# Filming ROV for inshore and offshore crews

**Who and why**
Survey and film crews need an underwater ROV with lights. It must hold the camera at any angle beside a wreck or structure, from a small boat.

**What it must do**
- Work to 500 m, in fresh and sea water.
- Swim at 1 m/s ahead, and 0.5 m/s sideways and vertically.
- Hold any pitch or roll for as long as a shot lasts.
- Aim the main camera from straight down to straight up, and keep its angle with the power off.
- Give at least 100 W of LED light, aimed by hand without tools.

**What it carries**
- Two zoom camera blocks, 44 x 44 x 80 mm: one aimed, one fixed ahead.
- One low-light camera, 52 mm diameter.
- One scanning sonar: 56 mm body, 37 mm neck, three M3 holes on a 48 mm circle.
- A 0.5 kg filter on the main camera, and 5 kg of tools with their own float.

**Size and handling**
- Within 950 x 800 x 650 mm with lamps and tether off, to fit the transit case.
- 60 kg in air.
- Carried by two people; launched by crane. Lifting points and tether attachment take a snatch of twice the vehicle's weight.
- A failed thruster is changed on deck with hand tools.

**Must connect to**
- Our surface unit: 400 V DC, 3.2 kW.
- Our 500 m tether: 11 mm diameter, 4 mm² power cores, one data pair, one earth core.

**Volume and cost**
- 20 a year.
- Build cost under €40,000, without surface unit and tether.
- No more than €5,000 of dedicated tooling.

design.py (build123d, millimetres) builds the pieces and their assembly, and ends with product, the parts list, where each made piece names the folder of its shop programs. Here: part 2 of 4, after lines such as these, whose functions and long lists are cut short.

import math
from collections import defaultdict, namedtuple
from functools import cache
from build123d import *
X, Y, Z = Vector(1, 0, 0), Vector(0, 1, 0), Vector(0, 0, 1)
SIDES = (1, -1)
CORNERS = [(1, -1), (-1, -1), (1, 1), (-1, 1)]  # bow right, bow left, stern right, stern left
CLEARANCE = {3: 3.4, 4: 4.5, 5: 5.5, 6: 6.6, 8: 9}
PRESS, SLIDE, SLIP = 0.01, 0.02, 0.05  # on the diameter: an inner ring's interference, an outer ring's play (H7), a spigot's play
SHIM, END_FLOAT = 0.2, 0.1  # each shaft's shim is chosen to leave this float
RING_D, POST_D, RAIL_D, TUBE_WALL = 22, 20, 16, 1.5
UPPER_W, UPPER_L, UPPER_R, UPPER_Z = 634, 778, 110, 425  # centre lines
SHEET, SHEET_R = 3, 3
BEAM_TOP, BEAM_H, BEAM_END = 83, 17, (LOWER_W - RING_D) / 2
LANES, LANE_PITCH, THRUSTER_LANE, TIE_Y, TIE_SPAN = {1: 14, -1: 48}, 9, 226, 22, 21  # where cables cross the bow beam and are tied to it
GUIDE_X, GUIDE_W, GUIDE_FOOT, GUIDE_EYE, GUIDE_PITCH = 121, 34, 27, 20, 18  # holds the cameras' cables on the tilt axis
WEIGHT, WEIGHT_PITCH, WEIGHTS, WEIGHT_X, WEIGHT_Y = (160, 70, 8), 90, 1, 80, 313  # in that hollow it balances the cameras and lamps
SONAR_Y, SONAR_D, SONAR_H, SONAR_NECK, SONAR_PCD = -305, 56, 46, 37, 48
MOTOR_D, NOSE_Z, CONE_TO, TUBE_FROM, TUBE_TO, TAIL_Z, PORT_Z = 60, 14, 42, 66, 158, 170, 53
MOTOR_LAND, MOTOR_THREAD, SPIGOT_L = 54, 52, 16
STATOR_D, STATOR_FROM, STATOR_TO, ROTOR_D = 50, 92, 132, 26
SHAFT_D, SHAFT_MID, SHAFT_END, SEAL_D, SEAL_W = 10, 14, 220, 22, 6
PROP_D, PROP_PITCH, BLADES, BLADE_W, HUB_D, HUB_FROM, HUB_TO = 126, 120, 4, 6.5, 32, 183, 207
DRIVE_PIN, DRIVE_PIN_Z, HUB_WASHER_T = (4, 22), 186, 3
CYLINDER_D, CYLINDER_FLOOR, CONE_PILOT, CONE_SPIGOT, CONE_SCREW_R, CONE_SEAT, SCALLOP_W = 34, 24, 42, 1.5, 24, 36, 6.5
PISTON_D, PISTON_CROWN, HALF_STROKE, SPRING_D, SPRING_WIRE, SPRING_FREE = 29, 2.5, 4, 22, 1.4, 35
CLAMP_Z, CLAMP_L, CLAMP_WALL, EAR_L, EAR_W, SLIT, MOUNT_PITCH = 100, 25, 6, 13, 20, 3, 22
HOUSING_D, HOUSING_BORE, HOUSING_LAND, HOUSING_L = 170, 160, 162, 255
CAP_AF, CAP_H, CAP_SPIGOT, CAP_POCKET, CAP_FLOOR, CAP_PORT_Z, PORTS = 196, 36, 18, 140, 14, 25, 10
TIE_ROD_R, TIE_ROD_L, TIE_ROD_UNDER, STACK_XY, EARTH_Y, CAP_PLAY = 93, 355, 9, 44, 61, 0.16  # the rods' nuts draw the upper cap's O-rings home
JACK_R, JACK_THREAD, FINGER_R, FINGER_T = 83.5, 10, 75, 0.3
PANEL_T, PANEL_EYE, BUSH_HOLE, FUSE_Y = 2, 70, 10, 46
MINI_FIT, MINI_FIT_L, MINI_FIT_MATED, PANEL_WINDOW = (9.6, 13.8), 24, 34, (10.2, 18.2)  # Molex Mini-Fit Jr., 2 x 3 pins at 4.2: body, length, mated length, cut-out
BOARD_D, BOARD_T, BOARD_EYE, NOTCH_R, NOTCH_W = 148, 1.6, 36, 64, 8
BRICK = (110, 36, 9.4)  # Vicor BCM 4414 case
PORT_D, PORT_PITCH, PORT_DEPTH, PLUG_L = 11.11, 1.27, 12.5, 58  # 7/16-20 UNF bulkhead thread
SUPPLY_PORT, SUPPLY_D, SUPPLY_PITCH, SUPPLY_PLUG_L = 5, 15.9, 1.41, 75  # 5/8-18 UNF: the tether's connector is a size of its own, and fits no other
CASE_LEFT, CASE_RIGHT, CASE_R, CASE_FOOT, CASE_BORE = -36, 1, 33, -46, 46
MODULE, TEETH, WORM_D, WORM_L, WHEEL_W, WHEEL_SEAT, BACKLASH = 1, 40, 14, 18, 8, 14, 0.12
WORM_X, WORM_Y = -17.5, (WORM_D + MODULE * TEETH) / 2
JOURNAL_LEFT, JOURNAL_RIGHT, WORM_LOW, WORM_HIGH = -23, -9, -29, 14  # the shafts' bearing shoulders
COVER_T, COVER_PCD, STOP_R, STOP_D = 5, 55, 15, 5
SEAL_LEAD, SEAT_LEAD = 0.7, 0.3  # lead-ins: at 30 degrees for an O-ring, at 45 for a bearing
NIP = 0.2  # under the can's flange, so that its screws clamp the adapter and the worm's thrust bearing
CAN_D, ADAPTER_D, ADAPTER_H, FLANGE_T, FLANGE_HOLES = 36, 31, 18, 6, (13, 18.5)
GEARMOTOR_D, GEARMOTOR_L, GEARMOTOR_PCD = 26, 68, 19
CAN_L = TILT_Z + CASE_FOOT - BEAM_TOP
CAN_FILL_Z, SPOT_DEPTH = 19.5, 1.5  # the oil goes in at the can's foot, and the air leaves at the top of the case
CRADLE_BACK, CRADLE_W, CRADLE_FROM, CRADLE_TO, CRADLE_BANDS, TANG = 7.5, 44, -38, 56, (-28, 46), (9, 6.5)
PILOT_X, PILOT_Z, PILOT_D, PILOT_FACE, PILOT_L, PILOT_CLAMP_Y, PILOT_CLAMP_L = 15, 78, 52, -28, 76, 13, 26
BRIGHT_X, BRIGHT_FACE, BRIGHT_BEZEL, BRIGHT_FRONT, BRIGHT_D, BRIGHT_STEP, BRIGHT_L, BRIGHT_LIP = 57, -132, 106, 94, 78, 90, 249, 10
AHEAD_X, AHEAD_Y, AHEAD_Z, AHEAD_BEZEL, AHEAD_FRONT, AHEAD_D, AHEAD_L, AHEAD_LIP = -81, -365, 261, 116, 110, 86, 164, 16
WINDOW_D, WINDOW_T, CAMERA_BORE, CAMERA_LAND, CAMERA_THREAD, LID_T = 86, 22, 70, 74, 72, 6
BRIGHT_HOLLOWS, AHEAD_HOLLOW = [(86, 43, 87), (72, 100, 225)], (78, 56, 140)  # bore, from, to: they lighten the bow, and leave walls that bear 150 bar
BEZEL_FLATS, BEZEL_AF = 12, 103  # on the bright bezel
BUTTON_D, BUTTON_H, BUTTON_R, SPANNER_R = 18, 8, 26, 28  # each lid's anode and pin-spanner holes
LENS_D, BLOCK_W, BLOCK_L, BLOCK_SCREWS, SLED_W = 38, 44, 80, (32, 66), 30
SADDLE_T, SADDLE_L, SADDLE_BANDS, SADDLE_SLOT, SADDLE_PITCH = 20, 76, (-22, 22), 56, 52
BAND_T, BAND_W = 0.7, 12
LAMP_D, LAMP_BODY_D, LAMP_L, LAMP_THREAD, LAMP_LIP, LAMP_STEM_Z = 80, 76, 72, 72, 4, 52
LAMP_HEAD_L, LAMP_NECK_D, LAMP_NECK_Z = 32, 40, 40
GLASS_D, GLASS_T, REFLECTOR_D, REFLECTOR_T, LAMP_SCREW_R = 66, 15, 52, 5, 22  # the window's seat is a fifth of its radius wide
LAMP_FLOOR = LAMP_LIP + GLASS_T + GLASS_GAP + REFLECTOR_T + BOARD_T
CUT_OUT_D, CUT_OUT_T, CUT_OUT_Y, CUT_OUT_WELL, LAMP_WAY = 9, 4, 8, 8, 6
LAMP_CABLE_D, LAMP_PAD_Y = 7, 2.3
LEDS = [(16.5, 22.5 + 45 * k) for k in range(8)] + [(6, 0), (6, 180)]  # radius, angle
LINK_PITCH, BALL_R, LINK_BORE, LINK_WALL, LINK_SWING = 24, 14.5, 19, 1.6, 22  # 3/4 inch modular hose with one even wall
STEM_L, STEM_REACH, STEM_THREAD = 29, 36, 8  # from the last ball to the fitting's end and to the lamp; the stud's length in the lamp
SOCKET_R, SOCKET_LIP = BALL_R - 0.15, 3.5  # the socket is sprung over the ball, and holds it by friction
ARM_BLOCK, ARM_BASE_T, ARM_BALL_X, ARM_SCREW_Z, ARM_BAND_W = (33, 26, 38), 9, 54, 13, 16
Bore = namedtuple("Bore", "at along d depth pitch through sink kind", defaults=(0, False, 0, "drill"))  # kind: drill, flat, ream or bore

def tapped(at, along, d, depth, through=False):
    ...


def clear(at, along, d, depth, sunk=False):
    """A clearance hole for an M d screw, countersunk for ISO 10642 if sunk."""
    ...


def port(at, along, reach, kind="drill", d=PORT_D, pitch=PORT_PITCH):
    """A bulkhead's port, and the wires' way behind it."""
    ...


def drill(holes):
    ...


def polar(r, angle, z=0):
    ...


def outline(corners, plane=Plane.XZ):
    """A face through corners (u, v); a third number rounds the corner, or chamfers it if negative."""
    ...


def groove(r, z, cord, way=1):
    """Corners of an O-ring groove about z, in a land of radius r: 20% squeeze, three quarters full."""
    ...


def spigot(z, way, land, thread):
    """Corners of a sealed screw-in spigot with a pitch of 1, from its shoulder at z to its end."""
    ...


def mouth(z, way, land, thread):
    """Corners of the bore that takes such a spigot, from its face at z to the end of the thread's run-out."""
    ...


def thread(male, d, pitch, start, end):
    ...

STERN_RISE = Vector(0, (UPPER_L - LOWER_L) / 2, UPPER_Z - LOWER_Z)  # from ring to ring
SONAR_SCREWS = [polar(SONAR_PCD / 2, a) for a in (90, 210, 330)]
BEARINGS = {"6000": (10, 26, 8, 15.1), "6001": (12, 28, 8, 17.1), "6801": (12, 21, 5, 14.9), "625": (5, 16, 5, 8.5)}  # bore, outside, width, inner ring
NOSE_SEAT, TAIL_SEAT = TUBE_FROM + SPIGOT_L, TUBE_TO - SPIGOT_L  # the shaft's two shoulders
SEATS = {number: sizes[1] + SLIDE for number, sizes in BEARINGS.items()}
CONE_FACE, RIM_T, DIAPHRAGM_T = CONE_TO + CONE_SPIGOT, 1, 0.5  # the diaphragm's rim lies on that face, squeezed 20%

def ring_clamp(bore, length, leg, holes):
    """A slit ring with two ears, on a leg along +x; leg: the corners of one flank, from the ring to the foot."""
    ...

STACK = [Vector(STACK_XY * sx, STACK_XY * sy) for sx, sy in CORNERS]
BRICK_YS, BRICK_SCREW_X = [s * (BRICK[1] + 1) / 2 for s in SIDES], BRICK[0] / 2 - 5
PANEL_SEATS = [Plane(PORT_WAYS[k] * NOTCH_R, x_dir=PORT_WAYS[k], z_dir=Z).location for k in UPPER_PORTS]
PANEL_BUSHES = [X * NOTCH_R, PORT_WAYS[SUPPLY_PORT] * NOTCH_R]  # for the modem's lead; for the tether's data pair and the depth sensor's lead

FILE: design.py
def make_plug_panel():
    """Brings the leads of the upper thrusters and the depth sensor to the top of the stack, where the upper cap's are pushed on once the tube is on."""
    with BuildPart() as part:
        with BuildSketch():
            Circle(BOARD_D / 2)
            Circle(PANEL_EYE / 2, mode=Mode.SUBTRACT)
            with Locations(*PANEL_SEATS):
                RectangleRounded(*PANEL_WINDOW, 0.5, mode=Mode.SUBTRACT)
            with Locations(*PANEL_BUSHES):
                Circle(BUSH_HOLE / 2, mode=Mode.SUBTRACT)
            with Locations(*STACK):
                Circle(CLEARANCE[4] / 2, mode=Mode.SUBTRACT)
        extrude(amount=PANEL_T)
    return part.part


# ---------------------------------------------------------------- Tilt unit

COVER_SCREWS = [polar(COVER_PCD / 2, a) for a in (60, 180, 300)]  # (y, z)
FLANGE_SCREWS = [Vector(FLANGE_HOLES[0] * sx, FLANGE_HOLES[1] * sy) for sx, sy in CORNERS]
WORM_FOOT = Vector(WORM_X, WORM_Y, CASE_FOOT)
WHEEL_BORES = [(CASE_BORE, JOURNAL_LEFT), (SEATS["6801"], JOURNAL_LEFT - 5), (17, CASE_LEFT + 4)]  # diameter, floor
WORM_BORES = [(ADAPTER_D, WORM_LOW - 8), (SEATS["6001"], WORM_LOW), (20, WORM_LOW + 3.5), (17, WORM_HIGH - 1), (SEATS["625"], WORM_HIGH + 5.5), (12, WORM_HIGH + 7)]
CASE_HOLES = [tapped((CASE_RIGHT, p.X, p.Y), -X, 4, 8.5) for p in COVER_SCREWS] + [tapped(WORM_FOOT + p, Z, 4, 7.5) for p in FLANGE_SCREWS]
WHEEL_ROOM_X = (JOURNAL_LEFT + JOURNAL_RIGHT) / 2
BLEED = tapped((WHEEL_ROOM_X, 0, CASE_R - SPOT_DEPTH), -Z, 4, CASE_R - SPOT_DEPTH - CASE_BORE / 2 + 0.5, through=True)  # at the wheel's chamber's highest point
BLEED_HOLES = [Bore((WHEEL_ROOM_X, 0, CASE_R), -Z, 10, SPOT_DEPTH, kind="flat"), BLEED]
SENSOR_D, SENSOR_T, LEAD_W = 10, 3, 4  # the angle sensor reads the shaft's magnet through 1 mm of wall, with oil at the sea's pressure behind it


LEAD_INS = [  # mouth, way in, bore, width, angle to the axis
    (X * CASE_RIGHT, -X, CASE_BORE, SEAL_LEAD, 30), (X * JOURNAL_LEFT, -X, SEATS["6801"], SEAT_LEAD, 45), (WORM_FOOT, Z, ADAPTER_D, SEAL_LEAD, 30),
    *[(Vector(WORM_X, WORM_Y, z), Z, d, SEAT_LEAD, 45) for (_, z), (d, _) in zip(WORM_BORES, WORM_BORES[1:]) if d in SEATS.values()],
]


def make_tilt_case():
    side = [(-CASE_R, CASE_FOOT), (51, CASE_FOOT), (51, -33, 2), (41, -27, 8), (41, CASE_R, 24), (-CASE_R, CASE_R, CASE_R)]
    with BuildPart() as part:
        extrude(outline(side, Plane.YZ.offset(CASE_LEFT)), CASE_RIGHT - CASE_LEFT)
        drill([Bore((CASE_RIGHT, 0, 0), -X, d, CASE_RIGHT - x, kind="bore") for d, x in WHEEL_BORES] + [Bore(WORM_FOOT, Z, d, z - CASE_FOOT, kind="bore") for d, z in WORM_BORES] + CASE_HOLES + BLEED_HOLES)
        for at, along, d, wide, angle in LEAD_INS:
            add(Solid.make_cone(d / 2 + wide, d / 2 - wide, 2 * wide / math.tan(math.radians(angle)), Plane(at, z_dir=along)), mode=Mode.SUBTRACT)
        with BuildSketch(Plane.YZ.offset(CASE_LEFT)):
            Circle(SENSOR_D / 2)
            Rectangle(60, LEAD_W, align=(Align.MIN, Align.CENTER))
        extrude(amount=SENSOR_T, mode=Mode.SUBTRACT)
    return part.part


COVER_FACE, COVER_RING = CASE_RIGHT + COVER_T, CASE_RIGHT - 4
COVER_HOLES = [clear(p + Z * COVER_FACE, -Z, 4, COVER_T, sunk=True) for p in COVER_SCREWS]


def make_tilt_cover():
    """Holds the outer bearing and two seals. The ends of its arc slot are the hard stops, 3 degrees past the range."""
    r, seat, floor = (CASE_BORE - SLIP) / 2, SEATS["6801"] / 2, JOURNAL_RIGHT + 5 + END_FLOAT + SHIM
    with BuildPart() as part:
        revolve(outline([(seat, JOURNAL_RIGHT, -0.3), (r, JOURNAL_RIGHT, -0.8), *groove(r, COVER_RING, 2), (r, CASE_RIGHT), (CASE_R, CASE_RIGHT), (CASE_R, COVER_FACE, -0.3),
                         (6.5, COVER_FACE), (6.5, COVER_FACE - 3), (9, COVER_FACE - 3), (9, floor, -0.3), (seat, floor)]))
        with BuildSketch(Plane.XY.offset(COVER_FACE)):
            SlotArc(Edge.make_circle(STOP_R, start_angle=89, end_angle=271), STOP_D + 1)
        extrude(amount=-3.5, mode=Mode.SUBTRACT)
        drill(COVER_HOLES)
    return part.part


SHAFT_FROM, SHAFT_TO, KEY = CASE_LEFT + 4.5, CRADLE_BACK + TANG[1], (5, 12)
KEY_FLOOR, WHEEL_KEYWAY = WHEEL_SEAT / 2 - 3, WHEEL_SEAT / 2 + 2.3  # DIN 6885, for shafts over 12 to 17 mm
FLATS_L = TANG[1] + 0.3  # the flats' shoulders stand clear of the cradle, which seats on the shaft's end alone
TILT_SHAFT_HOLES = [Bore((0, 0, SHAFT_FROM), Z, 6.1, 3, kind="flat"), tapped((0, 0, SHAFT_TO), -Z, 5, 14)]


def make_tilt_shaft():
    seat, run, hub = (12 + PRESS) / 2, (12 - 0.04) / 2, (WHEEL_SEAT - 0.03) / 2
    with BuildPart() as part:
        revolve(outline([(0, SHAFT_FROM), (seat, SHAFT_FROM, -0.5), (seat, JOURNAL_LEFT), (hub, JOURNAL_LEFT, -0.3), (hub, JOURNAL_RIGHT, -0.3), (seat, JOURNAL_RIGHT), (seat, JOURNAL_RIGHT + 5.5), (run, JOURNAL_RIGHT + 6), (run, SHAFT_TO, -0.5), (0, SHAFT_TO)]))
        with Locations(*[(s * (TANG[0] - SLIP + 10) / 2, 0, SHAFT_TO) for s in SIDES]):
            Box(10, 20, 2 * FLATS_L, mode=Mode.SUBTRACT)
        with BuildSketch(Plane((KEY_FLOOR, 0, WHEEL_ROOM_X), x_dir=Z, z_dir=X)):
            SlotOverall(KEY[1], KEY[0])
        extrude(amount=5, mode=Mode.SUBTRACT)
        drill(TILT_SHAFT_HOLES)
    return part.part


LEAD, WORM_TIP, WORM_ROOT, WORM_END = math.pi * MODULE, WORM_D / 2 + MODULE, WORM_D / 2 - 1.25 * MODULE, WORM_LOW - 18
CLIP_Z = WORM_LOW - 9.1  # DIN 471 groove for a 12 mm shaft: the lower bearing takes the thrust both ways
WORM_GAP = LEAD / 2 - 2.5 * MODULE * math.tan(math.radians(20))  # the groove's width at its root
WORM_CHAMFER = 2.5  # at 45 degrees to below the root, so that the thread runs out blunt at both ends


def worm_blank():
    low, high, neck = (12 + PRESS) / 2, (5 - SLIDE) / 2, WORM_TIP - WORM_CHAMFER
    with BuildPart() as part:
        revolve(outline([(0, WORM_END), (5.95, WORM_END, -0.5), (5.95, CLIP_Z - 1.2), (low, CLIP_Z - 0.7), (low, CLIP_Z), (5.75, CLIP_Z), (5.75, WORM_LOW - 8), (low, WORM_LOW - 8), (low, WORM_LOW), (WORM_TIP, WORM_LOW, -0.3), (WORM_TIP, WORM_LOW + 3), (neck, WORM_LOW + 3), (neck, -WORM_L / 2), (WORM_TIP, WORM_CHAMFER - WORM_L / 2),
                         (WORM_TIP, WORM_L / 2 - WORM_CHAMFER), (neck, WORM_L / 2), (4, WORM_L / 2), (4, WORM_HIGH, -0.2), (high, WORM_HIGH), (high, WORM_HIGH + 5, -0.4), (0, WORM_HIGH + 5)]))
    return part.part


def make_worm():
    """One right-hand start, module 1; at its lead angle of 4.1 degrees it holds the cameras by itself. The slot in its end takes the gearmotor's tang."""
    flare = (WORM_TIP + 0.2 - WORM_ROOT) * math.tan(math.radians(20))
    gap = outline([(WORM_ROOT, -WORM_GAP / 2), (WORM_TIP + 0.2, -WORM_GAP / 2 - flare), (WORM_TIP + 0.2, WORM_GAP / 2 + flare), (WORM_ROOT, WORM_GAP / 2)])
    turn = Solid.sweep(gap, Wire([Edge.make_helix(LEAD, LEAD, WORM_D / 2)]), is_frenet=True)
    with BuildPart() as part:
        add(worm_blank())
        for k in range(-4, 4):
            add(Pos(0, 0, k * LEAD) * turn, mode=Mode.SUBTRACT)
        with Locations((0, 0, WORM_END)):
            Box(20, 4 + SLIP, 14, mode=Mode.SUBTRACT)
    return part.part


ADAPTER_RINGS = (4.5, ADAPTER_H - 4.5)
ADAPTER_HOLES = [clear((s * GEARMOTOR_PCD / 2, 0, 0), Z, 3, 4) for s in SIDES] + [Bore((0, s * 11.2, 0), Z, 2, 4, through=True, sink=6) for s in SIDES]  # the last two are the oil's ways past the motor


def make_motor_adapter():
    """Carries the gearmotor, seals the case to the can, and keeps the worm's lower bearing in."""
    r = (ADAPTER_D - SLIP) / 2
    with BuildPart() as part:
        revolve(outline([(6, 0), (r, 0, -0.6), *groove(r, ADAPTER_RINGS[0], 1.5), *groove(r, ADAPTER_RINGS[1], 1.5), (r, ADAPTER_H, -0.6), (12.5, ADAPTER_H), (12.5, 4), (6, 4)]))
        drill(ADAPTER_HOLES)
    return part.part


CAN_FLOOR, CAN_PORT_Z, CAN_FLAT, CAN_WAY, FLANGE_D = 25, 13, 14.5, 12, 56
CAN_TOP = CAN_L - NIP
CAN_FILL = tapped((SPOT_DEPTH - CAN_D / 2, 0, CAN_FILL_Z), X, 5, (CAN_D - CAN_WAY) / 2 - SPOT_DEPTH + 1, through=True)
CAN_HOLES = [
    Bore((-CAN_D / 2, 0, CAN_FILL_Z), X, 11, SPOT_DEPTH, kind="flat"), CAN_FILL,
    *[hole for s in SIDES for hole in (Bore((0, s * CAN_D / 2, CAN_PORT_Z), -Y * s, 20, CAN_D / 2 - CAN_FLAT, kind="flat"), *port((0, s * CAN_FLAT, CAN_PORT_Z), -Y * s, CAN_FLAT + 2))],
    *[tapped((s * MOUNT_PITCH / 2, 0, 0), Z, 6, 11) for s in SIDES], *[clear(p + Z * CAN_TOP, -Z, 4, FLANGE_T) for p in FLANGE_SCREWS],
]


def can_blank():
    seat = CAN_L - ADAPTER_H / 2
    with BuildPart() as part:
        revolve(outline([(0, 0), (CAN_D / 2, 0, -0.5), (CAN_D / 2, CAN_L - FLANGE_T), (FLANGE_D / 2, CAN_L - FLANGE_T), (FLANGE_D / 2, CAN_TOP), (ADAPTER_D / 2 + SEAL_LEAD, CAN_TOP), (ADAPTER_D / 2, CAN_TOP - 1.2), (ADAPTER_D / 2, seat),
                         (14, seat), (14, CAN_FLOOR), (CAN_WAY / 2, CAN_FLOOR), (CAN_WAY / 2, CAN_PORT_Z - 6), (0, CAN_PORT_Z - 6)]))
    return part.part


def make_motor_can():
    """Houses the gearmotor, and is the tilt unit's pedestal. One port takes the connector, the other the compensator.
    With a vacuum on the case's bleed hole, 33 cm3 of oil rise from the fill valve until they run clear. The bleed screw is shut, and 2.5 cm3 more are pumped in:
    the compensator then stands at mid-stroke, with 0.3 bar. The oil shrinks by 0.5 cm3 at 500 m, and grows by 0.6 on a hot deck."""
    with BuildPart() as part:
        add(can_blank())
        Box(CASE_RIGHT - CASE_LEFT, 2 * (51 - WORM_Y), 3 * CAN_L, mode=Mode.INTERSECT)
        drill(CAN_HOLES)
    return part.part


CRADLE_SEAT = BRIGHT_X - BRIGHT_D / 2
PILOT_SCREWS = [Vector(CRADLE_BACK + 5, PILOT_CLAMP_Y + 5 * s) for s in SIDES]
CRADLE_HOLES = [
    clear((CRADLE_SEAT, 0, 0), -X, 5, CRADLE_SEAT - SHAFT_TO, sunk=True), Bore((CRADLE_BACK, -STOP_R, 0), X, STOP_D - 0.03, 8, kind="ream"),
    *[clear(p - Z * CRADLE_W / 2, Z, 4, CRADLE_W) for p in PILOT_SCREWS],
]
CRADLE_FRONT = CRADLE_SEAT + 6


def make_cradle():
    """A saddle for the bright camera, driven by the shaft's two flats."""
    with BuildPart() as part:
        with Locations((CRADLE_BACK, CRADLE_FROM, 0)):
            Box(CRADLE_FRONT - CRADLE_BACK, CRADLE_TO - CRADLE_FROM, CRADLE_W, align=(Align.MIN, Align.MIN, Align.CENTER))
        with Locations((BRIGHT_X, 0, 0)):
            Cylinder(BRIGHT_D / 2, 200, rotation=(90, 0, 0), mode=Mode.SUBTRACT)
        with BuildSketch(Plane.YZ.offset(CRADLE_BACK)):
            RectangleRounded(TANG[0], 16, 3.5)
        extrude(amount=TANG[1], mode=Mode.SUBTRACT)
        drill(CRADLE_HOLES)
    return part.part


PILOT_LEG = PILOT_Z - CRADLE_W / 2
PILOT_HOLES = [tapped((PILOT_LEG, PILOT_X - p.X, p.Y - PILOT_CLAMP_Y), -X, 4, 8) for p in PILOT_SCREWS]


def make_pilot_clamp():
    half = PILOT_X - CRADLE_BACK
    return ring_clamp(PILOT_D, PILOT_CLAMP_L, [(0, half), (PILOT_LEG, half)], PILOT_HOLES)


# ---------------------------------------------------------------- Cameras


def hollow(bore, start, end):
    """Corners of a recess in a camera body's bore, from the rear; its ends slope at 45 degrees."""
    ramp = (bore - CAMERA_BORE) / 2
    return [(CAMERA_BORE / 2, end), (bore / 2, end - ramp), (bore / 2, start + ramp), (CAMERA_BORE / 2, start)]


def camera_inside(length, lip, hollows):
    """Corners of a camera body's bore, from the lid's end to the window's seat."""
    recesses = [corner for sizes in hollows[::-1] for corner in hollow(*sizes)]
    return [*mouth(length, -1, CAMERA_LAND, CAMERA_THREAD), (CAMERA_BORE / 2, length - 19), *recesses, (CAMERA_BORE / 2, lip + WINDOW_T), (WINDOW_D / 2, lip + WINDOW_T), (WINDOW_D / 2, lip + 1), (WINDOW_D / 2 + 0.4, lip)]


def bezel_inside(d, pitch, lip, length):
    """Corners of a bezel's thread, from its mouth to the lip; the run-out stays at the thread's core."""
    return [(d / 2, length), (d / 2, lip + 2 * pitch), ((d - pitch) / 2, lip + 2 * pitch), ((d - pitch) / 2, lip)]


def make_bright_body():
    """The thread's relief runs on past the bezel's mouth, so that the bezel stops on the window."""
    r, lip = BRIGHT_FRONT / 2, BRIGHT_LIP
    with BuildPart() as part:
        front = [(r - 1.1, lip, -0.3), (r - 1.1, lip + 3), (r, lip + 4), (r, lip + 17), (r - 1.1, lip + 17), (r - 1.1, lip + 23), (r, lip + 23)]
        revolve(outline(front + [(r, BRIGHT_STEP, -1), (BRIGHT_D / 2, BRIGHT_STEP + 2), (BRIGHT_D / 2, BRIGHT_L, -0.3)] + camera_inside(BRIGHT_L, lip, BRIGHT_HOLLOWS)))
    return part.part


BRIGHT_NOTCHES = [Bore(polar(BRIGHT_BEZEL / 2 - 4.5, a), Z, 3, 3) for a in (0, 180)]  # for a pin spanner


BEZEL_RING = 23  # where the bright bezel's rear ring begins
BEZEL_CORNERS = [polar(BEZEL_AF / 2 / math.cos(math.pi / BEZEL_FLATS), 360 * (k + 0.5) / BEZEL_FLATS) for k in range(BEZEL_FLATS)]


def bright_bezel_blank():
    r = BRIGHT_BEZEL / 2
    with BuildPart() as part:
        outside = [(r - 7, 0), (r, 0, 2), (r, BEZEL_RING - 2), (r - 1, BEZEL_RING - 2), (r - 1, BEZEL_RING), (r, BEZEL_RING), (r, 32, -2)]
        revolve(outline(outside + bezel_inside(BRIGHT_FRONT, 1.5, BRIGHT_LIP, 32) + [(33, BRIGHT_LIP), (33, BRIGHT_LIP - 2), (r - 8, 4)]))
    return part.part


def make_bright_bezel():
    """Of acetal, which makes no galvanic couple with the body. Its front ring has flats for the hand."""
    with BuildPart() as part:
        add(bright_bezel_blank())
        with BuildSketch():
            Circle(BRIGHT_BEZEL)
            Polygon(*BEZEL_CORNERS, align=None, mode=Mode.SUBTRACT)
        extrude(amount=BEZEL_RING, mode=Mode.SUBTRACT)
        drill(BRIGHT_NOTCHES)
    return part.part


def make_forward_body():
    r, lip = AHEAD_FRONT / 2, AHEAD_LIP
    with BuildPart() as part:
        front = [(r - 1.1, lip, -0.3), (r - 1.1, lip + 3), (r, lip + 4), (r, lip + 18), (r - 1.5, lip + 20)]
        revolve(outline(front + [(AHEAD_D / 2, lip + 36), (AHEAD_D / 2, AHEAD_L, -3)] + camera_inside(AHEAD_L, lip, [AHEAD_HOLLOW])))
    return part.part


BEZEL_NOTCHES = [Bore(polar(AHEAD_BEZEL / 2 - 3.5, a), Z, 3, 1.5) for a in range(0, 360, 60)]  # for a pin spanner


def make_forward_bezel():
    r = AHEAD_BEZEL / 2
    with BuildPart() as part:
        revolve(outline([(r - 7, 0, -0.5), (r, 0, 1), (r, 34, -1), *bezel_inside(AHEAD_FRONT, 1.5, AHEAD_LIP, 34)[:-1], ((AHEAD_FRONT - 1.5) / 2, 4), (r - 7, 4)]))
        drill(BEZEL_NOTCHES)
    return part.part


RING_NOTCHES = [Bore(polar(AHEAD_FRONT / 2 - 6, a, 4), Z, 4, 2) for a in range(0, 360, 90)]


def make_port_ring():
    """The bright cone that the bezel presses on the forward window."""
    r = AHEAD_FRONT / 2 - 0.9
    with BuildPart() as part:
        revolve(outline([(r, 4, -0.3), (r, AHEAD_LIP, -0.3), (32, AHEAD_LIP), (32, AHEAD_LIP - 1), (43, 8), (45, 4)]))
        drill(RING_NOTCHES)
    return part.part


def window(d, thick):
    r = (d - SLIP) / 2
    with BuildPart() as part:
        revolve(outline([(0, 0), (r, 0, -0.5), *groove(r, thick / 2, 2), (r, thick, -0.8), (0, thick)]))
    return part.part


def make_camera_window():
    return window(WINDOW_D, WINDOW_T)


SLED_SCREWS = [Vector(12, 8 * s) for s in SIDES]
LID_HOLES = [*port((0, 0, LID_T), -Z, LID_T + SPIGOT_L + 1), *[tapped(p - Z * SPIGOT_L, Z, 3, 6.5) for p in SLED_SCREWS]]


BUTTON_HOLE = tapped((-BUTTON_R, 0, LID_T), -Z, 4, 9.5)
LID_FACE_HOLES = [BUTTON_HOLE, *[Bore((0, s * SPANNER_R, LID_T), -Z, 6, 6) for s in SIDES]]


def make_camera_lid():
    """Turned home by a pin spanner. Each camera is cut off from the cage's anodes, and has its own on the lid."""
    with BuildPart() as part:
        revolve(outline([(0, LID_T), (BRIGHT_D / 2, LID_T, -1.5), (BRIGHT_D / 2, 0), *spigot(0, -1, CAMERA_LAND, CAMERA_THREAD), (0, -SPIGOT_L)]))
        drill(LID_HOLES + LID_FACE_HOLES)
    return part.part


def lens_to_lid(length, lip):
    return length - SPIGOT_L - (lip + WINDOW_T + 2)


BRIGHT_SLED, AHEAD_SLED, SLED_NOSE, SLED_TOP = lens_to_lid(BRIGHT_L, BRIGHT_LIP), lens_to_lid(AHEAD_L, AHEAD_LIP), 22, 20


def sled(length):
    """An angle that holds the zoom block off the lid; z = 0 is the lens's face."""
    under = -BLOCK_W / 2 - SHEET
    with BuildPart() as part:
        extrude(outline([(under, SLED_NOSE), (under, length, SHEET_R + SHEET), (SLED_TOP, length), (SLED_TOP, length - SHEET), (under + SHEET, length - SHEET, SHEET_R), (under + SHEET, SLED_NOSE)]), SLED_W / 2, both=True)
        drill([clear((under, 0, z), X, 3, SHEET) for z in BLOCK_SCREWS] + [clear(p + Z * length, -Z, 3, SHEET) for p in SLED_SCREWS] + [Bore((0, 0, length), -Z, BUSH_HOLE, SHEET)])
    return part.part


def make_long_sled():
    return sled(BRIGHT_SLED)


def make_short_sled():
    return sled(AHEAD_SLED)


def make_lens_ring():
    """Centres the lens in the bore and hides the inside."""
    with BuildPart() as part:
        revolve(outline([(LENS_D / 2 - 0.05, 0, -1), (CAMERA_BORE / 2 - 0.1, 0, -0.8), (CAMERA_BORE / 2 - 0.1, 6, -0.5), (LENS_D / 2 - 0.05, 6, -0.5)]))
    return part.part


SADDLE_H = AHEAD_Z - BEAM_TOP
SADDLE_HOLES = [tapped((0, s * SADDLE_PITCH / 2, -SADDLE_H), Z, 6, 15) for s in SIDES]


def make_camera_saddle():
    """The forward camera's pedestal; its origin is on the camera's axis."""
    with BuildPart() as part:
        with BuildSketch(Plane.YZ):
            with Locations((0, -SADDLE_H)):
                Rectangle(SADDLE_L, SADDLE_H - AHEAD_D / 2 + 2, align=(Align.CENTER, Align.MIN))
            with Locations((0, -115)):
                RectangleRounded(SADDLE_L - 30, 76, 12, mode=Mode.SUBTRACT)
            with Locations(*[(y, -SADDLE_SLOT - 3.5) for y in SADDLE_BANDS]):
                RectangleRounded(BAND_W + 7, 7, 3, mode=Mode.SUBTRACT)
        extrude(amount=SADDLE_T / 2, both=True)
        Cylinder(AHEAD_D / 2, 2 * SADDLE_L, rotation=(90, 0, 0), mode=Mode.SUBTRACT)
        drill(SADDLE_HOLES)
    return part.part


# ---------------------------------------------------------------- Lamps and arm roots

LAMP_FLAT = LAMP_NECK_D / 2 - 2
LAMP_SCREWS = [polar(LAMP_SCREW_R, a) for a in (90, 270)]
LAMP_PORT = [*port((0, 0, LAMP_L), -Z, PORT_DEPTH + 2, "flat"), Bore((0, 0, LAMP_L), -Z, LAMP_WAY, LAMP_L - LAMP_FLOOR)]
LAMP_VENT = tapped((-LAMP_FLAT, 0, LAMP_STEM_Z), X, 4, 8)  # lets the air out as the window goes in, and takes the vacuum test
LAMP_HOLES = [
    *[tapped(p + Z * LAMP_FLOOR, Z, 3, 7) for p in LAMP_SCREWS],
    *[Bore((s * LAMP_NECK_D / 2, 0, LAMP_STEM_Z), -X * s, 14, 2, kind="flat") for s in SIDES], tapped((LAMP_FLAT, 0, LAMP_STEM_Z), -X, 6, STEM_THREAD + 2),
    Bore(LAMP_VENT.at, X, 3.3, LAMP_FLAT - 1), LAMP_VENT,
]
REFLECTOR_HOLES = [Bore(polar(r, a), Z, 6, REFLECTOR_T, through=True, sink=10) for r, a in LEDS] + [Bore((0, LAMP_PAD_Y * s, 0), Z, 2.5, REFLECTOR_T, through=True) for s in SIDES] + [clear(p, Z, 3, REFLECTOR_T, sunk=True) for p in LAMP_SCREWS]


def make_lamp_body():
    """A short head, whose floor takes the LEDs' heat to the water, on a slim neck. The thermal cut-out lies in a well under the board."""
    r, lip, seat = LAMP_THREAD / 2, LAMP_LIP, LAMP_LIP + GLASS_T
    with BuildPart() as part:
        inside = [(0, LAMP_FLOOR), (REFLECTOR_D / 2 + 0.2, LAMP_FLOOR), (REFLECTOR_D / 2 + 0.2, seat), (GLASS_D / 2, seat), (GLASS_D / 2, lip + 1), (GLASS_D / 2 + 0.4, lip)]
        front = [(r - 0.75, lip), (r - 0.75, lip + 2), (r, lip + 2.7), (r, 21), (r - 0.75, 21), (r - 0.75, 24.5)]
        revolve(outline(inside + front + [(LAMP_BODY_D / 2, 24.5, -0.5), (LAMP_BODY_D / 2, LAMP_HEAD_L, 3), (LAMP_NECK_D / 2, LAMP_NECK_Z, 4), (LAMP_NECK_D / 2, LAMP_L - 8, 6), (12, LAMP_L), (0, LAMP_L)]))
        with BuildSketch(Plane.XY.offset(LAMP_FLOOR)):
            with Locations((0, CUT_OUT_Y / 2)):
                SlotCenterToCenter(CUT_OUT_Y, CUT_OUT_D + 1, rotation=90)
        extrude(amount=CUT_OUT_WELL, mode=Mode.SUBTRACT)
        drill(LAMP_PORT + LAMP_HOLES)
    return part.part


def make_lamp_bezel():
    with BuildPart() as part:
        revolve(outline([(32, 0), (LAMP_D / 2, 0, 3), (LAMP_D / 2, 24, -1), *bezel_inside(LAMP_THREAD, 1, LAMP_LIP, 24), (30, LAMP_LIP), (30, LAMP_LIP - 1)]))
    return part.part


def make_lamp_window():
    return window(GLASS_D, GLASS_T)


def make_reflector():
    """A white cone for each LED; it presses the board on the body's floor."""
    with BuildPart() as part:
        Cylinder(REFLECTOR_D / 2, REFLECTOR_T, align=(Align.CENTER, Align.CENTER, Align.MIN))
        drill(REFLECTOR_HOLES)
    return part.part


def make_lamp_board():
    with BuildPart() as part:
        with BuildSketch():
            Circle(REFLECTOR_D / 2)
            with Locations(*LAMP_SCREWS):
                Circle(3.2 / 2, mode=Mode.SUBTRACT)
        extrude(amount=BOARD_T)
    return part.part


BLOCK_FROM = 4
ARM_SCREW_X = 21.5  # the screws' heads lie under the seat
ARM_HOLES = [clear((ARM_SCREW_X, 0, s * ARM_SCREW_Z), X, 4, ARM_BLOCK[0] - ARM_SCREW_X) for s in SIDES]
ARM_WELLS = [Bore((BLOCK_FROM, 0, s * ARM_SCREW_Z), X, 8, ARM_SCREW_X - BLOCK_FROM, kind="flat") for s in SIDES]


def make_arm_block():
    """Sits on an upright; the band lies in a groove under the arm's base."""
    with BuildPart() as part:
        with Locations((BLOCK_FROM, 0, 0)):
            Box(ARM_BLOCK[0] - BLOCK_FROM, *ARM_BLOCK[1:], align=(Align.MIN, Align.CENTER, Align.CENTER))
        Cylinder(POST_D / 2, 2 * ARM_BLOCK[2], mode=Mode.SUBTRACT)
        with Locations((ARM_BLOCK[0], 0, 0)):
            Box(2, 2 * ARM_BLOCK[1], ARM_BAND_W + 1, mode=Mode.SUBTRACT)
        drill(ARM_WELLS + ARM_HOLES)
    return part.part


THREADS = {  # cut on the lathe
    "Nose": [thread(True, MOTOR_THREAD, 1, TUBE_FROM + 9, NOSE_SEAT)],
    "Tail cap": [thread(True, MOTOR_THREAD, 1, TAIL_SEAT, TUBE_TO - 9)],
    "Motor tube": [thread(False, MOTOR_THREAD, 1, TUBE_FROM + 7, TUBE_FROM + 17), thread(False, MOTOR_THREAD, 1, TUBE_TO - 17, TUBE_TO - 7)],
    "Bright body": [thread(True, BRIGHT_FRONT, 1.5, BRIGHT_LIP + 3, BRIGHT_LIP + 17), thread(False, CAMERA_THREAD, 1, BRIGHT_L - 17, BRIGHT_L - 7)],
    "Bright bezel": [thread(False, BRIGHT_FRONT, 1.5, BRIGHT_LIP + 3, 32)],
    "Forward body": [thread(True, AHEAD_FRONT, 1.5, AHEAD_LIP + 3, AHEAD_LIP + 18), thread(False, CAMERA_THREAD, 1, AHEAD_L - 17, AHEAD_L - 7)],
    "Forward bezel": [thread(False, AHEAD_FRONT, 1.5, AHEAD_LIP + 3, 34)],
    "Camera lid": [thread(True, CAMERA_THREAD, 1, -SPIGOT_L, -9)],
    "Lamp body": [thread(True, LAMP_THREAD, 1, LAMP_LIP + 2, 21)],
    "Lamp bezel": [thread(False, LAMP_THREAD, 1, LAMP_LIP + 2, 24)],
    "Propeller shaft": [thread(True, 6, 1, HUB_TO + HUB_WASHER_T, SHAFT_END)],
}


# ---------------------------------------------------------------- Bought parts

HEADS = {"ISO4762": {3: (5.5, 3), 4: (7, 4), 5: (8.5, 5), 6: (10, 6), 8: (13, 8)}, "ISO7380": {3: (5.7, 1.65), 4: (7.6, 2.2), 5: (9.5, 2.75), 6: (10.5, 3.3)}}
KEYS = {"ISO4762": {3: 2.5, 4: 3, 5: 4, 6: 5, 8: 6}, "ISO7380": {3: 2, 4: 2.5, 5: 3, 6: 4}, "ISO10642": {3: 2, 4: 2.5, 5: 3, 6: 4}}


def turned(corners):
    with BuildPart() as part:
        revolve(outline(corners))
    return part.part


def ring(bore, outside, start, end):
    return turned([(bore / 2, start), (outside / 2, start), (outside / 2, end), (bore / 2, end)])


def hexagon(across_flats, z):
    with BuildSketch(Plane.XY.offset(z)) as sketch:
        RegularPolygon(across_flats / 2, 6, major_radius=False)
    return sketch.sketch

def screw(standard, d, length):
    r, (head_d, top) = d / 2, HEADS[standard][d] if standard in HEADS else (2.24 * d, 0)
    head = {
        "ISO4762": [(r, 0), (head_d / 2, 0), (head_d / 2, top, -0.1 * d)],
        "ISO7380": [(r, 0), (head_d / 2, 0), (head_d / 2, 0.35 * top, 0.1 * d), (0.4 * d, top)],
        "ISO10642": [(r, r - head_d / 2), (head_d / 2, 0)],
    }[standard]
    with BuildPart() as part:
        revolve(outline([(0, -length), (r, -length, -0.1 * d), *head, (0, top)]))
        extrude(hexagon(KEYS[standard][d], top), -0.55 * (top or 0.7 * d), mode=Mode.SUBTRACT)
    return part.part


def lock_nut(d):
    across_flats, body, height = {6: (10, 5.2, 7), 8: (13, 6.8, 9.2)}[d]
    with BuildPart() as part:
        extrude(hexagon(across_flats, 0), body)
        revolve(outline([(0, body), (0.47 * across_flats, body), (0.4 * across_flats, height), (0, height)]))
        Cylinder(d / 2, 3 * height, mode=Mode.SUBTRACT)
    return part.part


def bearing_inner(number):
    bore, _, width, race = BEARINGS[number]
    return ring(bore, race, 0, width)


def bearing_outer(number):
    _, outside, width, race = BEARINGS[number]
    return ring(race + 0.6, outside, 0, width)


def o_ring(bore, cord):
    return Solid.make_torus((bore + cord) / 2, cord / 2)


def dowel(d, length):
    return turned([(0, 0), (d / 2, 0, -0.1 * d), (d / 2, length, -0.1 * d), (0, length)])


def threaded_rod(d, length):
    return turned([(0, 0), (d / 2, 0, -0.1 * d), (d / 2, -length, -0.1 * d), (0, -length)])


def lip_seal(shaft, outside, width):
    """As sold: the lip is 0.3 under the shaft, the rim 0.2 over the bore."""
    lip, rim = shaft / 2 - 0.15, outside / 2 + 0.1
    return turned([(lip, 0), (lip + 1, 0), (lip + 1, width / 2), (rim - 1, width / 2), (rim - 1, 0), (rim, 0), (rim, width), (lip, width)])


def make_diaphragm():
    """At mid-stroke: its fold rolls between piston and cone."""
    inner, outer, top, fold, t = PISTON_D / 2, CYLINDER_D / 2, CONE_FACE, CONE_FACE - HALF_STROKE - 2.5, DIAPHRAGM_T
    rim, low, high = CONE_PILOT / 2 - 0.5, top - 0.1 * RIM_T, top + 0.9 * RIM_T
    return turned([(0, top), (inner, top, 1), (inner, fold, 1.2), (outer, fold, 1.2), (outer, low), (rim, low), (rim, high), (outer - t, high), (outer - t, fold + t, 0.7), (inner + t, fold + t, 0.7), (inner + t, top + t, 1.5), (0, top + t)])


def seal_screw(d, length):
    """A flat head with an O-ring under it."""
    with BuildPart() as part:
        revolve(outline([(0, -length), (d / 2, -length, -0.1 * d), (d / 2, 0), (d, 0), (d, 3, 1), (0, 3)]))
        extrude(hexagon(KEYS["ISO7380"][d], 3), -2, mode=Mode.SUBTRACT)
    return part.part


def nut(across_flats, height, d):
    with BuildPart() as part:
        extrude(hexagon(across_flats, 0), height)
        Cylinder(d / 2, 3 * height, mode=Mode.SUBTRACT)
    return part.part


def block(*sizes):
    with BuildPart() as part:
        Box(*sizes, align=(Align.CENTER, Align.CENTER, Align.MIN))
    return part.part


def tooth_gap(u):
    """The worm wheel's gap, u off its middle plane: the room that the worm's thread sweeps as it rolls on the pitch circle."""
    pitch_r, slope, rise, flanks = MODULE * TEETH / 2, math.tan(math.radians(20)), LEAD / 2 / math.pi, []
    for s in SIDES:
        across = lambda v: s * (LEAD / 4 + BACKLASH / 2 + (WORM_D / 2 - math.hypot(u, v)) * slope) + rise * math.atan2(u, v)
        tip, root = (math.sqrt(r * r - u * u) for r in (WORM_TIP, WORM_TIP + MODULE / 4))
        points = []
        for v in (WORM_ROOT - 0.5 + (tip - WORM_ROOT + 0.5) * k / 4 for k in range(5)):
            r = math.hypot(u, v)
            touch = (v - WORM_D / 2) / (s * slope * v / r + rise * u / r / r)
            points.append(Vector(WORM_Y - v, touch, u).rotate(Axis.Z, math.degrees((across(v) - touch) / pitch_r)))
        flanks.append([*points, Vector(WORM_Y - root, across(root), u)])
    return Wire([*[Edge.make_spline(f, parameters=list(range(6))) for f in flanks], *[Edge.make_line(flanks[0][k], flanks[1][k]) for k in (0, -1)]])


def make_worm_wheel():
    """A stock wheel with a throat: its flanks wrap the worm and touch it along a line, with 220 MPa at the rated torque."""
    outside, half = MODULE * (TEETH + 3) / 2, WHEEL_W / 2
    gap = Solid.make_loft([tooth_gap((half + 0.2) * k / 2) for k in range(-2, 3)])
    with BuildPart() as part:
        with BuildSketch(Plane.XZ):
            with Locations((WHEEL_SEAT / 2, 0)):
                Rectangle(outside - WHEEL_SEAT / 2, WHEEL_W, align=(Align.MIN, Align.CENTER))
            with Locations((WORM_Y, 0)):
                Circle(WORM_D / 2 - MODULE, mode=Mode.SUBTRACT)
        revolve()
        with PolarLocations(0, TEETH, 180 / TEETH):
            add(gap, mode=Mode.SUBTRACT)
        Box(WHEEL_KEYWAY, KEY[0], 2 * WHEEL_W, align=(Align.MIN, Align.CENTER, Align.CENTER), mode=Mode.SUBTRACT)
    return part.part


def make_circlip():
    with BuildPart() as part:
        with BuildSketch():
            Circle(8)
            Circle(5.75, mode=Mode.SUBTRACT)
            Rectangle(10, 1.5, align=(Align.MIN, Align.CENTER), mode=Mode.SUBTRACT)
        extrude(amount=1)
    return part.part


def make_trim_weight():
    with BuildPart() as part:
        with BuildSketch():
            RectangleRounded(*WEIGHT[:2], 8)
        extrude(amount=WEIGHT[2])
        drill([clear((s * WEIGHT_PITCH / 2, 0, 0), Z, 6, WEIGHT[2]) for s in SIDES])
    return part.part


FUSE_D, FUSE_L, FUSE_Z, FUSE_CLIP_Y = 6.3, 32, 9.5, 12.7
FUSE_BASE, FUSE_LEAD_Z = (12.7, 39.6), 4.5
FUSE_SCREW = clear((0, 0, 3), -Z, 3, 3)


def make_fuse_block():
    with BuildPart() as part:
        Box(*FUSE_BASE, 3, align=(Align.CENTER, Align.CENTER, Align.MIN))
        with Locations(*[(0, s * FUSE_CLIP_Y) for s in SIDES]):
            Box(8, 6, FUSE_Z + 3, align=(Align.CENTER, Align.CENTER, Align.MIN))
        with BuildSketch(Plane.XZ):
            with Locations((0, FUSE_Z + 5)):
                SlotCenterToCenter(10, FUSE_D, rotation=90)
        extrude(amount=FUSE_L, both=True, mode=Mode.SUBTRACT)
        drill([FUSE_SCREW])
    return part.part


def make_fuse_cover():
    """Shuts in the fuse and both clips; a slot at each end passes the insulated lead."""
    wall, height = 1.2, FUSE_Z + 4
    with BuildPart() as part:
        with BuildSketch():
            RectangleRounded(*[side + 2 * wall for side in FUSE_BASE], wall)
        extrude(amount=height + wall)
        Box(*FUSE_BASE, 2 * height, mode=Mode.SUBTRACT)
        with BuildSketch(Plane.XZ):
            SlotCenterToCenter(2 * FUSE_LEAD_Z, 2.4, rotation=90)
        extrude(amount=FUSE_BASE[1], both=True, mode=Mode.SUBTRACT)
    return part.part


def make_stator():
    r, bore, turns = STATOR_D / 2 - 0.02, ROTOR_D / 2 + 0.5, 6
    return turned([(bore, STATOR_FROM - turns, 2), (r - 2.5, STATOR_FROM - turns, 2), (r - 2.5, STATOR_FROM), (r, STATOR_FROM), (r, STATOR_TO), (r - 2.5, STATOR_TO), (r - 2.5, STATOR_TO + turns, 2), (bore, STATOR_TO + turns, 2)])


def make_nipple():
    with BuildPart() as part:
        revolve(outline([(0, 0), (3, 0, 1.5), (3, NOSE_Z - 3), (2.5, NOSE_Z), (2.5, NOSE_Z + 10), (0, NOSE_Z + 10)]))
        extrude(hexagon(8, NOSE_Z), -3)
        Cylinder(1, 4 * NOSE_Z, mode=Mode.SUBTRACT)
    return part.part


GLAND_SHANK, PENETRATOR_L, ELBOW_Z, ELBOW_L = 10, 40, 14, 22


def gland(body, d=PORT_D, across_flats=16):
    """What screws into a port: thread, a hexagon with its face seal, and a body above it."""
    with BuildPart() as part:
        revolve(outline([(0, -GLAND_SHANK), (d / 2, -GLAND_SHANK, -0.8), (d / 2, 3), *body]))
        extrude(hexagon(across_flats, 0), 6)
    return part.part


def make_bulkhead():
    """The connector's fixed half, on a housing."""
    return gland([(7.5, 3), (7.5, 24), (0, 24)])


def make_plug():
    return turned([(7.5, 9), (10, 9, 1), (10, 48, 3), (6, 48), (5, PLUG_L), (0, PLUG_L), (0, 24), (7.5, 24)])


def make_supply_bulkhead():
    """It has the pins, so that the tether's live contacts are sockets."""
    return gland([(10.5, 3), (10.5, 30), (0, 30)], SUPPLY_D, 22)


def make_supply_plug():
    return turned([(10.5, 9), (14, 9, 1), (14, 58, 4), (8.5, 58), (7, SUPPLY_PLUG_L), (0, SUPPLY_PLUG_L), (0, 30), (10.5, 30)])


def make_penetrator():
    with BuildPart() as part:
        add(gland([(7.5, 3), (7.5, 26, 6), (4.5, PENETRATOR_L), (0, PENETRATOR_L)]))
        Cylinder(LAMP_CABLE_D / 2 + 0.05, 3 * PENETRATOR_L, mode=Mode.SUBTRACT)
    return part.part


def make_earth_finger():
    """As sold: its crest stands 0.3 beyond the tube's bore."""
    reach, t = HOUSING_BORE / 2 - FINGER_R + 0.3, FINGER_T
    with BuildPart() as part:
        extrude(outline([(-4, 0), (3.8, 0), (reach, 7), (3.8, 10), (3.8 - t, 10), (reach - t, 7), (3.8 - t, t), (-4, t)]), 3, both=True)
        drill([clear((0, 0, t), -Z, 3, t)])
    return part.part


SOCKET_TOP, SOCKET_DEPTH, SENSOR_PLUG = MINI_FIT_L / 2, 9.6, (6, 12, 14)
PANEL_PLUG_H, PLUG_NOSE = MINI_FIT_MATED - SOCKET_TOP, (7.8, 12)


def make_panel_socket():
    """Pushed down into the panel until its shoulders land; two sprung ears catch under it."""
    body, ear, tip = MINI_FIT[1] / 2, PANEL_WINDOW[1] / 2, -PANEL_T - 0.05
    with BuildPart() as part:
        Box(*MINI_FIT, MINI_FIT_L)
        Box(MINI_FIT[0], PANEL_WINDOW[1] + 3, 1.5, align=(Align.CENTER, Align.CENTER, Align.MIN))
        for s in SIDES:
            arm = [(body, -11.5), (ear - 0.6, -11.5), (ear + 0.5, tip - 0.8), (ear + 0.5, tip), (ear - 0.1, tip), (ear - 0.1, -0.6), (ear - 0.9, -0.6), (ear - 1.3, -10), (body, -10)]
            extrude(outline([(s * u, v) for u, v in arm], Plane.YZ), 2, both=True)
        with Locations((0, 0, SOCKET_TOP)):
            Box(*PLUG_NOSE, 2 * SOCKET_DEPTH, mode=Mode.SUBTRACT)
    return part.part


def make_panel_plug():
    """It goes on with a push, and its latch faces the tube's wall."""
    side = MINI_FIT[0] / 2
    with BuildPart() as part:
        with Locations((0, 0, SOCKET_TOP)):
            Box(*MINI_FIT, PANEL_PLUG_H - SOCKET_TOP, align=(Align.CENTER, Align.CENTER, Align.MIN))
            Box(*PLUG_NOSE, SOCKET_DEPTH, align=(Align.CENTER, Align.CENTER, Align.MAX))
        extrude(outline([(side, 14), (side + 1.4, 14), (side + 1.4, 7), (side + 2.6, 7), (side + 3.4, 20), (side + 2.2, 20), (side + 2, 15.5), (side, 15.5)]), 1.7, both=True)
    return part.part


LUG_T, LUG_L = 1.6, 12


def make_earth_lug():
    with BuildPart() as part:
        with BuildSketch():
            Circle(4)
            Rectangle(4, LUG_L, align=(Align.CENTER, Align.MIN))
            Circle(4.3 / 2, mode=Mode.SUBTRACT)
        extrude(amount=LUG_T)
    return part.part


def make_elbow():
    with BuildPart() as part:
        add(gland([(7, 3), (7, ELBOW_Z + 7, 3), (0, ELBOW_Z + 7)]))
        add(Solid.make_cylinder(5, ELBOW_L, Plane((0, 0, ELBOW_Z), z_dir=X)))
    return part.part


def make_spacer(length):
    with BuildPart() as part:
        extrude(hexagon(7, 0), length)
        add(Solid.make_cylinder(2, 6, Plane.XY.offset(-6)))
        add(Solid.make_cylinder(2, 8, Plane.XY.offset(length - 8)), mode=Mode.SUBTRACT)
    return part.part


BRICK_HOLES = [clear((s * BRICK_SCREW_X, 0, BRICK[2]), -Z, 3, BRICK[2]) for s in SIDES]


def make_converter():
    with BuildPart() as part:
        Box(*BRICK, align=(Align.CENTER, Align.CENTER, Align.MIN))
        drill(BRICK_HOLES)
    return part.part


MODEM_BOX = (70, 56, 14)


def make_modem():
    with BuildPart() as part:
        with BuildSketch():
            Rectangle(2 * STACK_XY + 9, 2 * STACK_XY + 9)
            with PolarLocations(NOTCH_R + 10, PORTS, -90):
                SlotCenterToCenter(20, NOTCH_W, mode=Mode.SUBTRACT)
            with Locations(*STACK):
                Circle(4.3 / 2, mode=Mode.SUBTRACT)
        extrude(amount=BOARD_T)
        Box(*MODEM_BOX, align=(Align.CENTER, Align.CENTER, Align.MIN))
    return part.part


GEARMOTOR_HOLES = [tapped(h.at, -Z, 3, 6) for h in ADAPTER_HOLES[:2]]


def make_gearmotor():
    with BuildPart() as part:
        revolve(outline([(0, -GEARMOTOR_L), (GEARMOTOR_D / 2, -GEARMOTOR_L, -1), (GEARMOTOR_D / 2, 0), (5.98, 0), (5.98, 2), (3.05, 2), (3.05, -8), (0, -8)]))
        drill(GEARMOTOR_HOLES)
    return part.part


def make_gearmotor_shaft():
    with BuildPart() as part:
        add(Solid.make_cylinder(3, 22.4, Plane.XY.offset(-7.9)))
        with Locations(*[(0, 4 * s, 14.5) for s in SIDES]):
            Box(8, 4, 14, mode=Mode.SUBTRACT)
    return part.part


def make_key():
    with BuildPart() as part:
        with BuildSketch():
            SlotOverall(KEY[1], KEY[0])
        extrude(amount=KEY[0])
    return part.part


BLOCK_HOLES = [tapped((-BLOCK_W / 2, 0, z), X, 3, 6) for z in BLOCK_SCREWS]


def make_zoom_block():
    with BuildPart() as part:
        revolve(outline([(0, 1), (LENS_D / 2 - 4, 2), (LENS_D / 2 - 3, 0), (LENS_D / 2, 0, -0.5), (LENS_D / 2, 16), (0, 16)]))
        with BuildSketch(Plane.XY.offset(16)):
            RectangleRounded(BLOCK_W, BLOCK_W, 5)
        extrude(amount=BLOCK_L - 16)
        drill(BLOCK_HOLES)
    return part.part


def make_pilot_camera():
    r = PILOT_D / 2
    return turned([(0, 4), (19, 4), (19, 0), (r - 2, 0, 1.5), (r - 2, 12), (r + 3, 13, 1), (r + 3, 28, 1), (r, 28), (r, PILOT_L, 3), (6, PILOT_L), (5, PILOT_L + 12), (0, PILOT_L + 12)])


SONAR_HOLES, SONAR_TAIL = [tapped(p, Z, 3, 7) for p in SONAR_SCREWS], 48


def make_sonar():
    r = SONAR_D / 2
    with BuildPart() as part:
        revolve(outline([(0, -SONAR_TAIL), (6, -SONAR_TAIL), (6, -32), (SONAR_NECK / 2, -32, 2), (SONAR_NECK / 2, 0), (r, 0), (r, 20, -1), (r - 2.5, 20), (r - 2.5, SONAR_H, 4), (0, SONAR_H)]))
        drill(SONAR_HOLES + [Bore((0, -r, 9), Y, 7, 1.5, kind="flat")])
    return part.part


TETHER_D = 11
SHACKLE_D, SHACKLE_W, SHACKLE_L = 8, 16, 32  # its bar, and its inside
BOW_R = (SHACKLE_W + SHACKLE_D) / 2
BOW_Y = SHACKLE_D / 2 + SHACKLE_L - SHACKLE_W / 2  # from the pin to the middle of the bow
THIMBLE_R, STRAND_D, GRIP_RISE, GRIP_FROM, GRIP_TO = 13, 5, 9, 125, 325
THIMBLE_Y = SHACKLE_D / 2 + SHACKLE_L - STRAND_D / 2 + THIMBLE_R


def make_shackle():
    """Its pin lies along x, its bow toward +y."""
    with BuildPart() as part:
        with BuildLine() as bow:
            Line((BOW_R, 0), (BOW_R, BOW_Y))
            ThreePointArc((BOW_R, BOW_Y), (0, BOW_Y + BOW_R), (-BOW_R, BOW_Y))
            Line((-BOW_R, BOW_Y), (-BOW_R, 0))
        with BuildSketch(Plane((BOW_R, 0, 0), z_dir=Y)):
            Circle(SHACKLE_D / 2 - 0.05)
        sweep(path=bow.wire())
        with Locations(*[(s * BOW_R, 0, 0) for s in SIDES]):
            Cylinder(SHACKLE_D, SHACKLE_D, rotation=(0, 90, 0))
        Cylinder(SHACKLE_D / 2, 4 * BOW_R, rotation=(0, 90, 0), mode=Mode.SUBTRACT)
    return part.part


def make_shackle_pin():
    """It screws tight into the shackle, and is moused with wire before a dive."""
    r = SHACKLE_D / 2
    return turned([(0, -SHACKLE_W - 2 * SHACKLE_D), (r, -SHACKLE_W - 2 * SHACKLE_D, -0.8), (r, 0), (r + 2, 0), (r + 2, 8, 2), (0, 8)])


def make_tether_grip():
    """A stocking of stainless wire, which draws tight on the tether as it is pulled; its strands gather in a thimble."""
    with BuildPart() as part:
        with Locations((0, THIMBLE_Y, 0)):
            Torus(THIMBLE_R, STRAND_D / 2, rotation=(0, 90, 0))
        add(Solid.make_cylinder(STRAND_D / 2 - 0.3, GRIP_FROM + 15 - THIMBLE_Y - THIMBLE_R, Plane((0, THIMBLE_Y + THIMBLE_R, 0), z_dir=Y)))
        with BuildSketch(Plane((0, GRIP_FROM, GRIP_RISE), z_dir=Y)):
            Circle(TETHER_D / 2 + 2)
            Circle(TETHER_D / 2 + 0.1, mode=Mode.SUBTRACT)
        extrude(amount=GRIP_TO - GRIP_FROM)
    return part.part


def make_guide_bush():
    """Slit, so that it opens round the cables; the slit is turned away from the guide's slot."""
    r = GUIDE_EYE / 2
    with BuildPart() as part:
        revolve(outline([(7.5, -2), (r + 2.5, -2, 0.8), (r + 2.5, 0), (r + 0.25, 0), (r + 0.25, SHEET), (r + 1, SHEET), (r, SHEET + 2), (7.5, SHEET + 2)]))
        Box(GUIDE_EYE, 0.3, 4 * SHEET, align=(Align.MIN, Align.CENTER, Align.CENTER), mode=Mode.SUBTRACT)
    return part.part


def loop(radius, corners, thick):
    """The section of a band drawn tight round a circle and the corners (x, y > 0) of what lies beside it, on +x."""
    faces = []
    for grow in (thick, 0):
        x, y = corners[0]
        touch = polar(radius, math.degrees(math.atan2(y, x) + math.acos(radius / math.hypot(x, y))))
        points = [touch, *[Vector(*c) for c in corners], *[Vector(u, -v) for u, v in corners[::-1]], Vector(touch.X, -touch.Y)]
        wire = Wire([*[Edge.make_line(a, b) for a, b in zip(points, points[1:])], Edge.make_three_point_arc(points[-1], (-radius, 0), touch)])
        faces.append(Face(wire.offset_2d(grow) if grow else wire))
    return faces[0] - faces[1]


def band(radius, corners, width, angle, thick=BAND_T, head=(8, 18), aside=0, stand_off=0):
    """A worm-drive band or a cable tie, with its head at angle."""
    with BuildPart() as part:
        extrude(loop(radius, corners, thick), width / 2, both=True)
        with Locations(Rot(0, 0, angle) * Pos(radius + stand_off + 0.2 + head[0] / 2, aside)):
            Box(*head, width + 1)
            Box(head[0] - 2 * thick, head[1], width + 1 - 2 * thick, mode=Mode.SUBTRACT)
    return part.part


def tie(radius, layers=2):
    return band(radius, [(radius + layers * LAMP_CABLE_D + 2, 3.8)], 3.6, 115, 1, (3.5, 4))


def sheet_tie(over):
    """Through two holes of a sheet, and over the cables on it."""
    with BuildPart() as part:
        with BuildSketch(Plane.XZ):
            with Locations((0, (over - SHEET) / 2)):
                RectangleRounded(TIE_SPAN + 1, SHEET + over + 2, 1.5)
                RectangleRounded(TIE_SPAN - 1, SHEET + over, 0.5, mode=Mode.SUBTRACT)
        extrude(amount=1.8, both=True)
    return part.part


def hose_socket(neck):
    """A socket about the ball's centre, and its neck."""
    with BuildPart() as part:
        Sphere(SOCKET_R + LINK_WALL)
        add(Solid.make_cylinder(LINK_BORE / 2 + LINK_WALL, neck))
        Sphere(SOCKET_R, mode=Mode.SUBTRACT)
        split(bisect_by=Plane.XY.offset(-SOCKET_LIP))
    return part.part


def hose_ball(z, floor):
    """A hollow ball on its neck."""
    with BuildPart() as part:
        add(Solid.make_cylinder(LINK_BORE / 2 + LINK_WALL, z - floor, Plane.XY.offset(floor)))
        with Locations((0, 0, z)):
            Sphere(BALL_R)
            Sphere(BALL_R - LINK_WALL, mode=Mode.SUBTRACT)
        Cylinder(LINK_BORE / 2, 4 * z, mode=Mode.SUBTRACT)
    return part.part


def make_arm_link():
    with BuildPart() as part:
        add([hose_socket(14), hose_ball(LINK_PITCH, 12)])
        Cylinder(LINK_BORE / 2, 4 * LINK_PITCH, mode=Mode.SUBTRACT)
    return part.part


def make_arm_stud():
    """Steel, with its hexagon moulded into the arm's end; a nut locks it in the lamp."""
    with BuildPart() as part:
        extrude(hexagon(10, STEM_L - 11), 5)
        revolve(outline([(0, STEM_L - 6), (3, STEM_L - 6), (3, STEM_REACH + STEM_THREAD, -0.6), (0, STEM_REACH + STEM_THREAD)]))
    return part.part


def make_arm_end():
    with BuildPart() as part:
        add(hose_socket(STEM_L))
        add(make_arm_stud(), mode=Mode.SUBTRACT)
    return part.part


BASE_HOLES = [tapped((s * ARM_SCREW_Z, 0, 0), Z, 4, ARM_BASE_T, through=True) for s in SIDES]


def make_arm_base():
    with BuildPart() as part:
        with BuildSketch():
            RectangleRounded(ARM_BLOCK[2], ARM_BLOCK[1], 4)
        extrude(amount=ARM_BASE_T)
        drill(BASE_HOLES)
        add(hose_ball(ARM_BALL_X - ARM_BLOCK[0], ARM_BASE_T))
    return part.part


# ---------------------------------------------------------------- Where each copy stands, what joins it, and the order of assembly

places, bodies, joins, joints, drives, order, cables = defaultdict(list), defaultdict(list, frame=[]), [], [], [], [], []


def stand(at, z=Z, x=None):
    return Plane(at, x_dir=x, z_dir=z).location


def point(frame, at):
    return (frame * Pos(Vector(at))).position


def way(frame, direction):
    return point(frame, direction) - frame.position


def place(name, at, body="frame"):
    places[name].append(at)
    bodies[body].append(copy := f"{name}-{len(places[name])}")
    return copy


def screws(name, frame, holes, above=0, body="frame"):
    """A screw in each hole; above: what lies between its head and the hole's mouth. Every screw without a lock nut is set with thread locker."""
    return [place(name, frame * stand(Vector(h.at) - h.along * above, -h.along), body) for h in holes]


def bearing(number, at, housing, shaft, body, fit="press"):
    """Pressed on its shaft. The outer ring slides into its seat, where low-strength retaining compound keeps it from creeping in the aluminium."""
    outer, inner = place(f"Bearing {number} outer", at), place(f"Bearing {number} inner", at, body)
    joins.extend([[outer, housing, "glue"], [inner, shaft, fit]])
    return [outer, inner]


def join(how, *pairs):
    joins.extend([a, b, how] for a, b in pairs)


def put(copies, source=None, travel=0, **more):
    step = {"put": [copies] if isinstance(copies, str) else list(copies), **more}
    return step if source is None else {**step, "from": list(Vector(source)), "travel": travel}


def group(name, *steps):
    order.append({"group": name, "steps": list(steps)})
    return "@" + name


def connector(at, halves=("Bulkhead", "Plug")):
    # The plug is moulded on its cable and goes on last of all; it is listed with its bulkhead
    return [place(half, at) for half in halves]


STERN_POST = stand((0, UPPER_L / 2, UPPER_Z), X, STERN_RISE.cross(X))  # x aft, y up the post
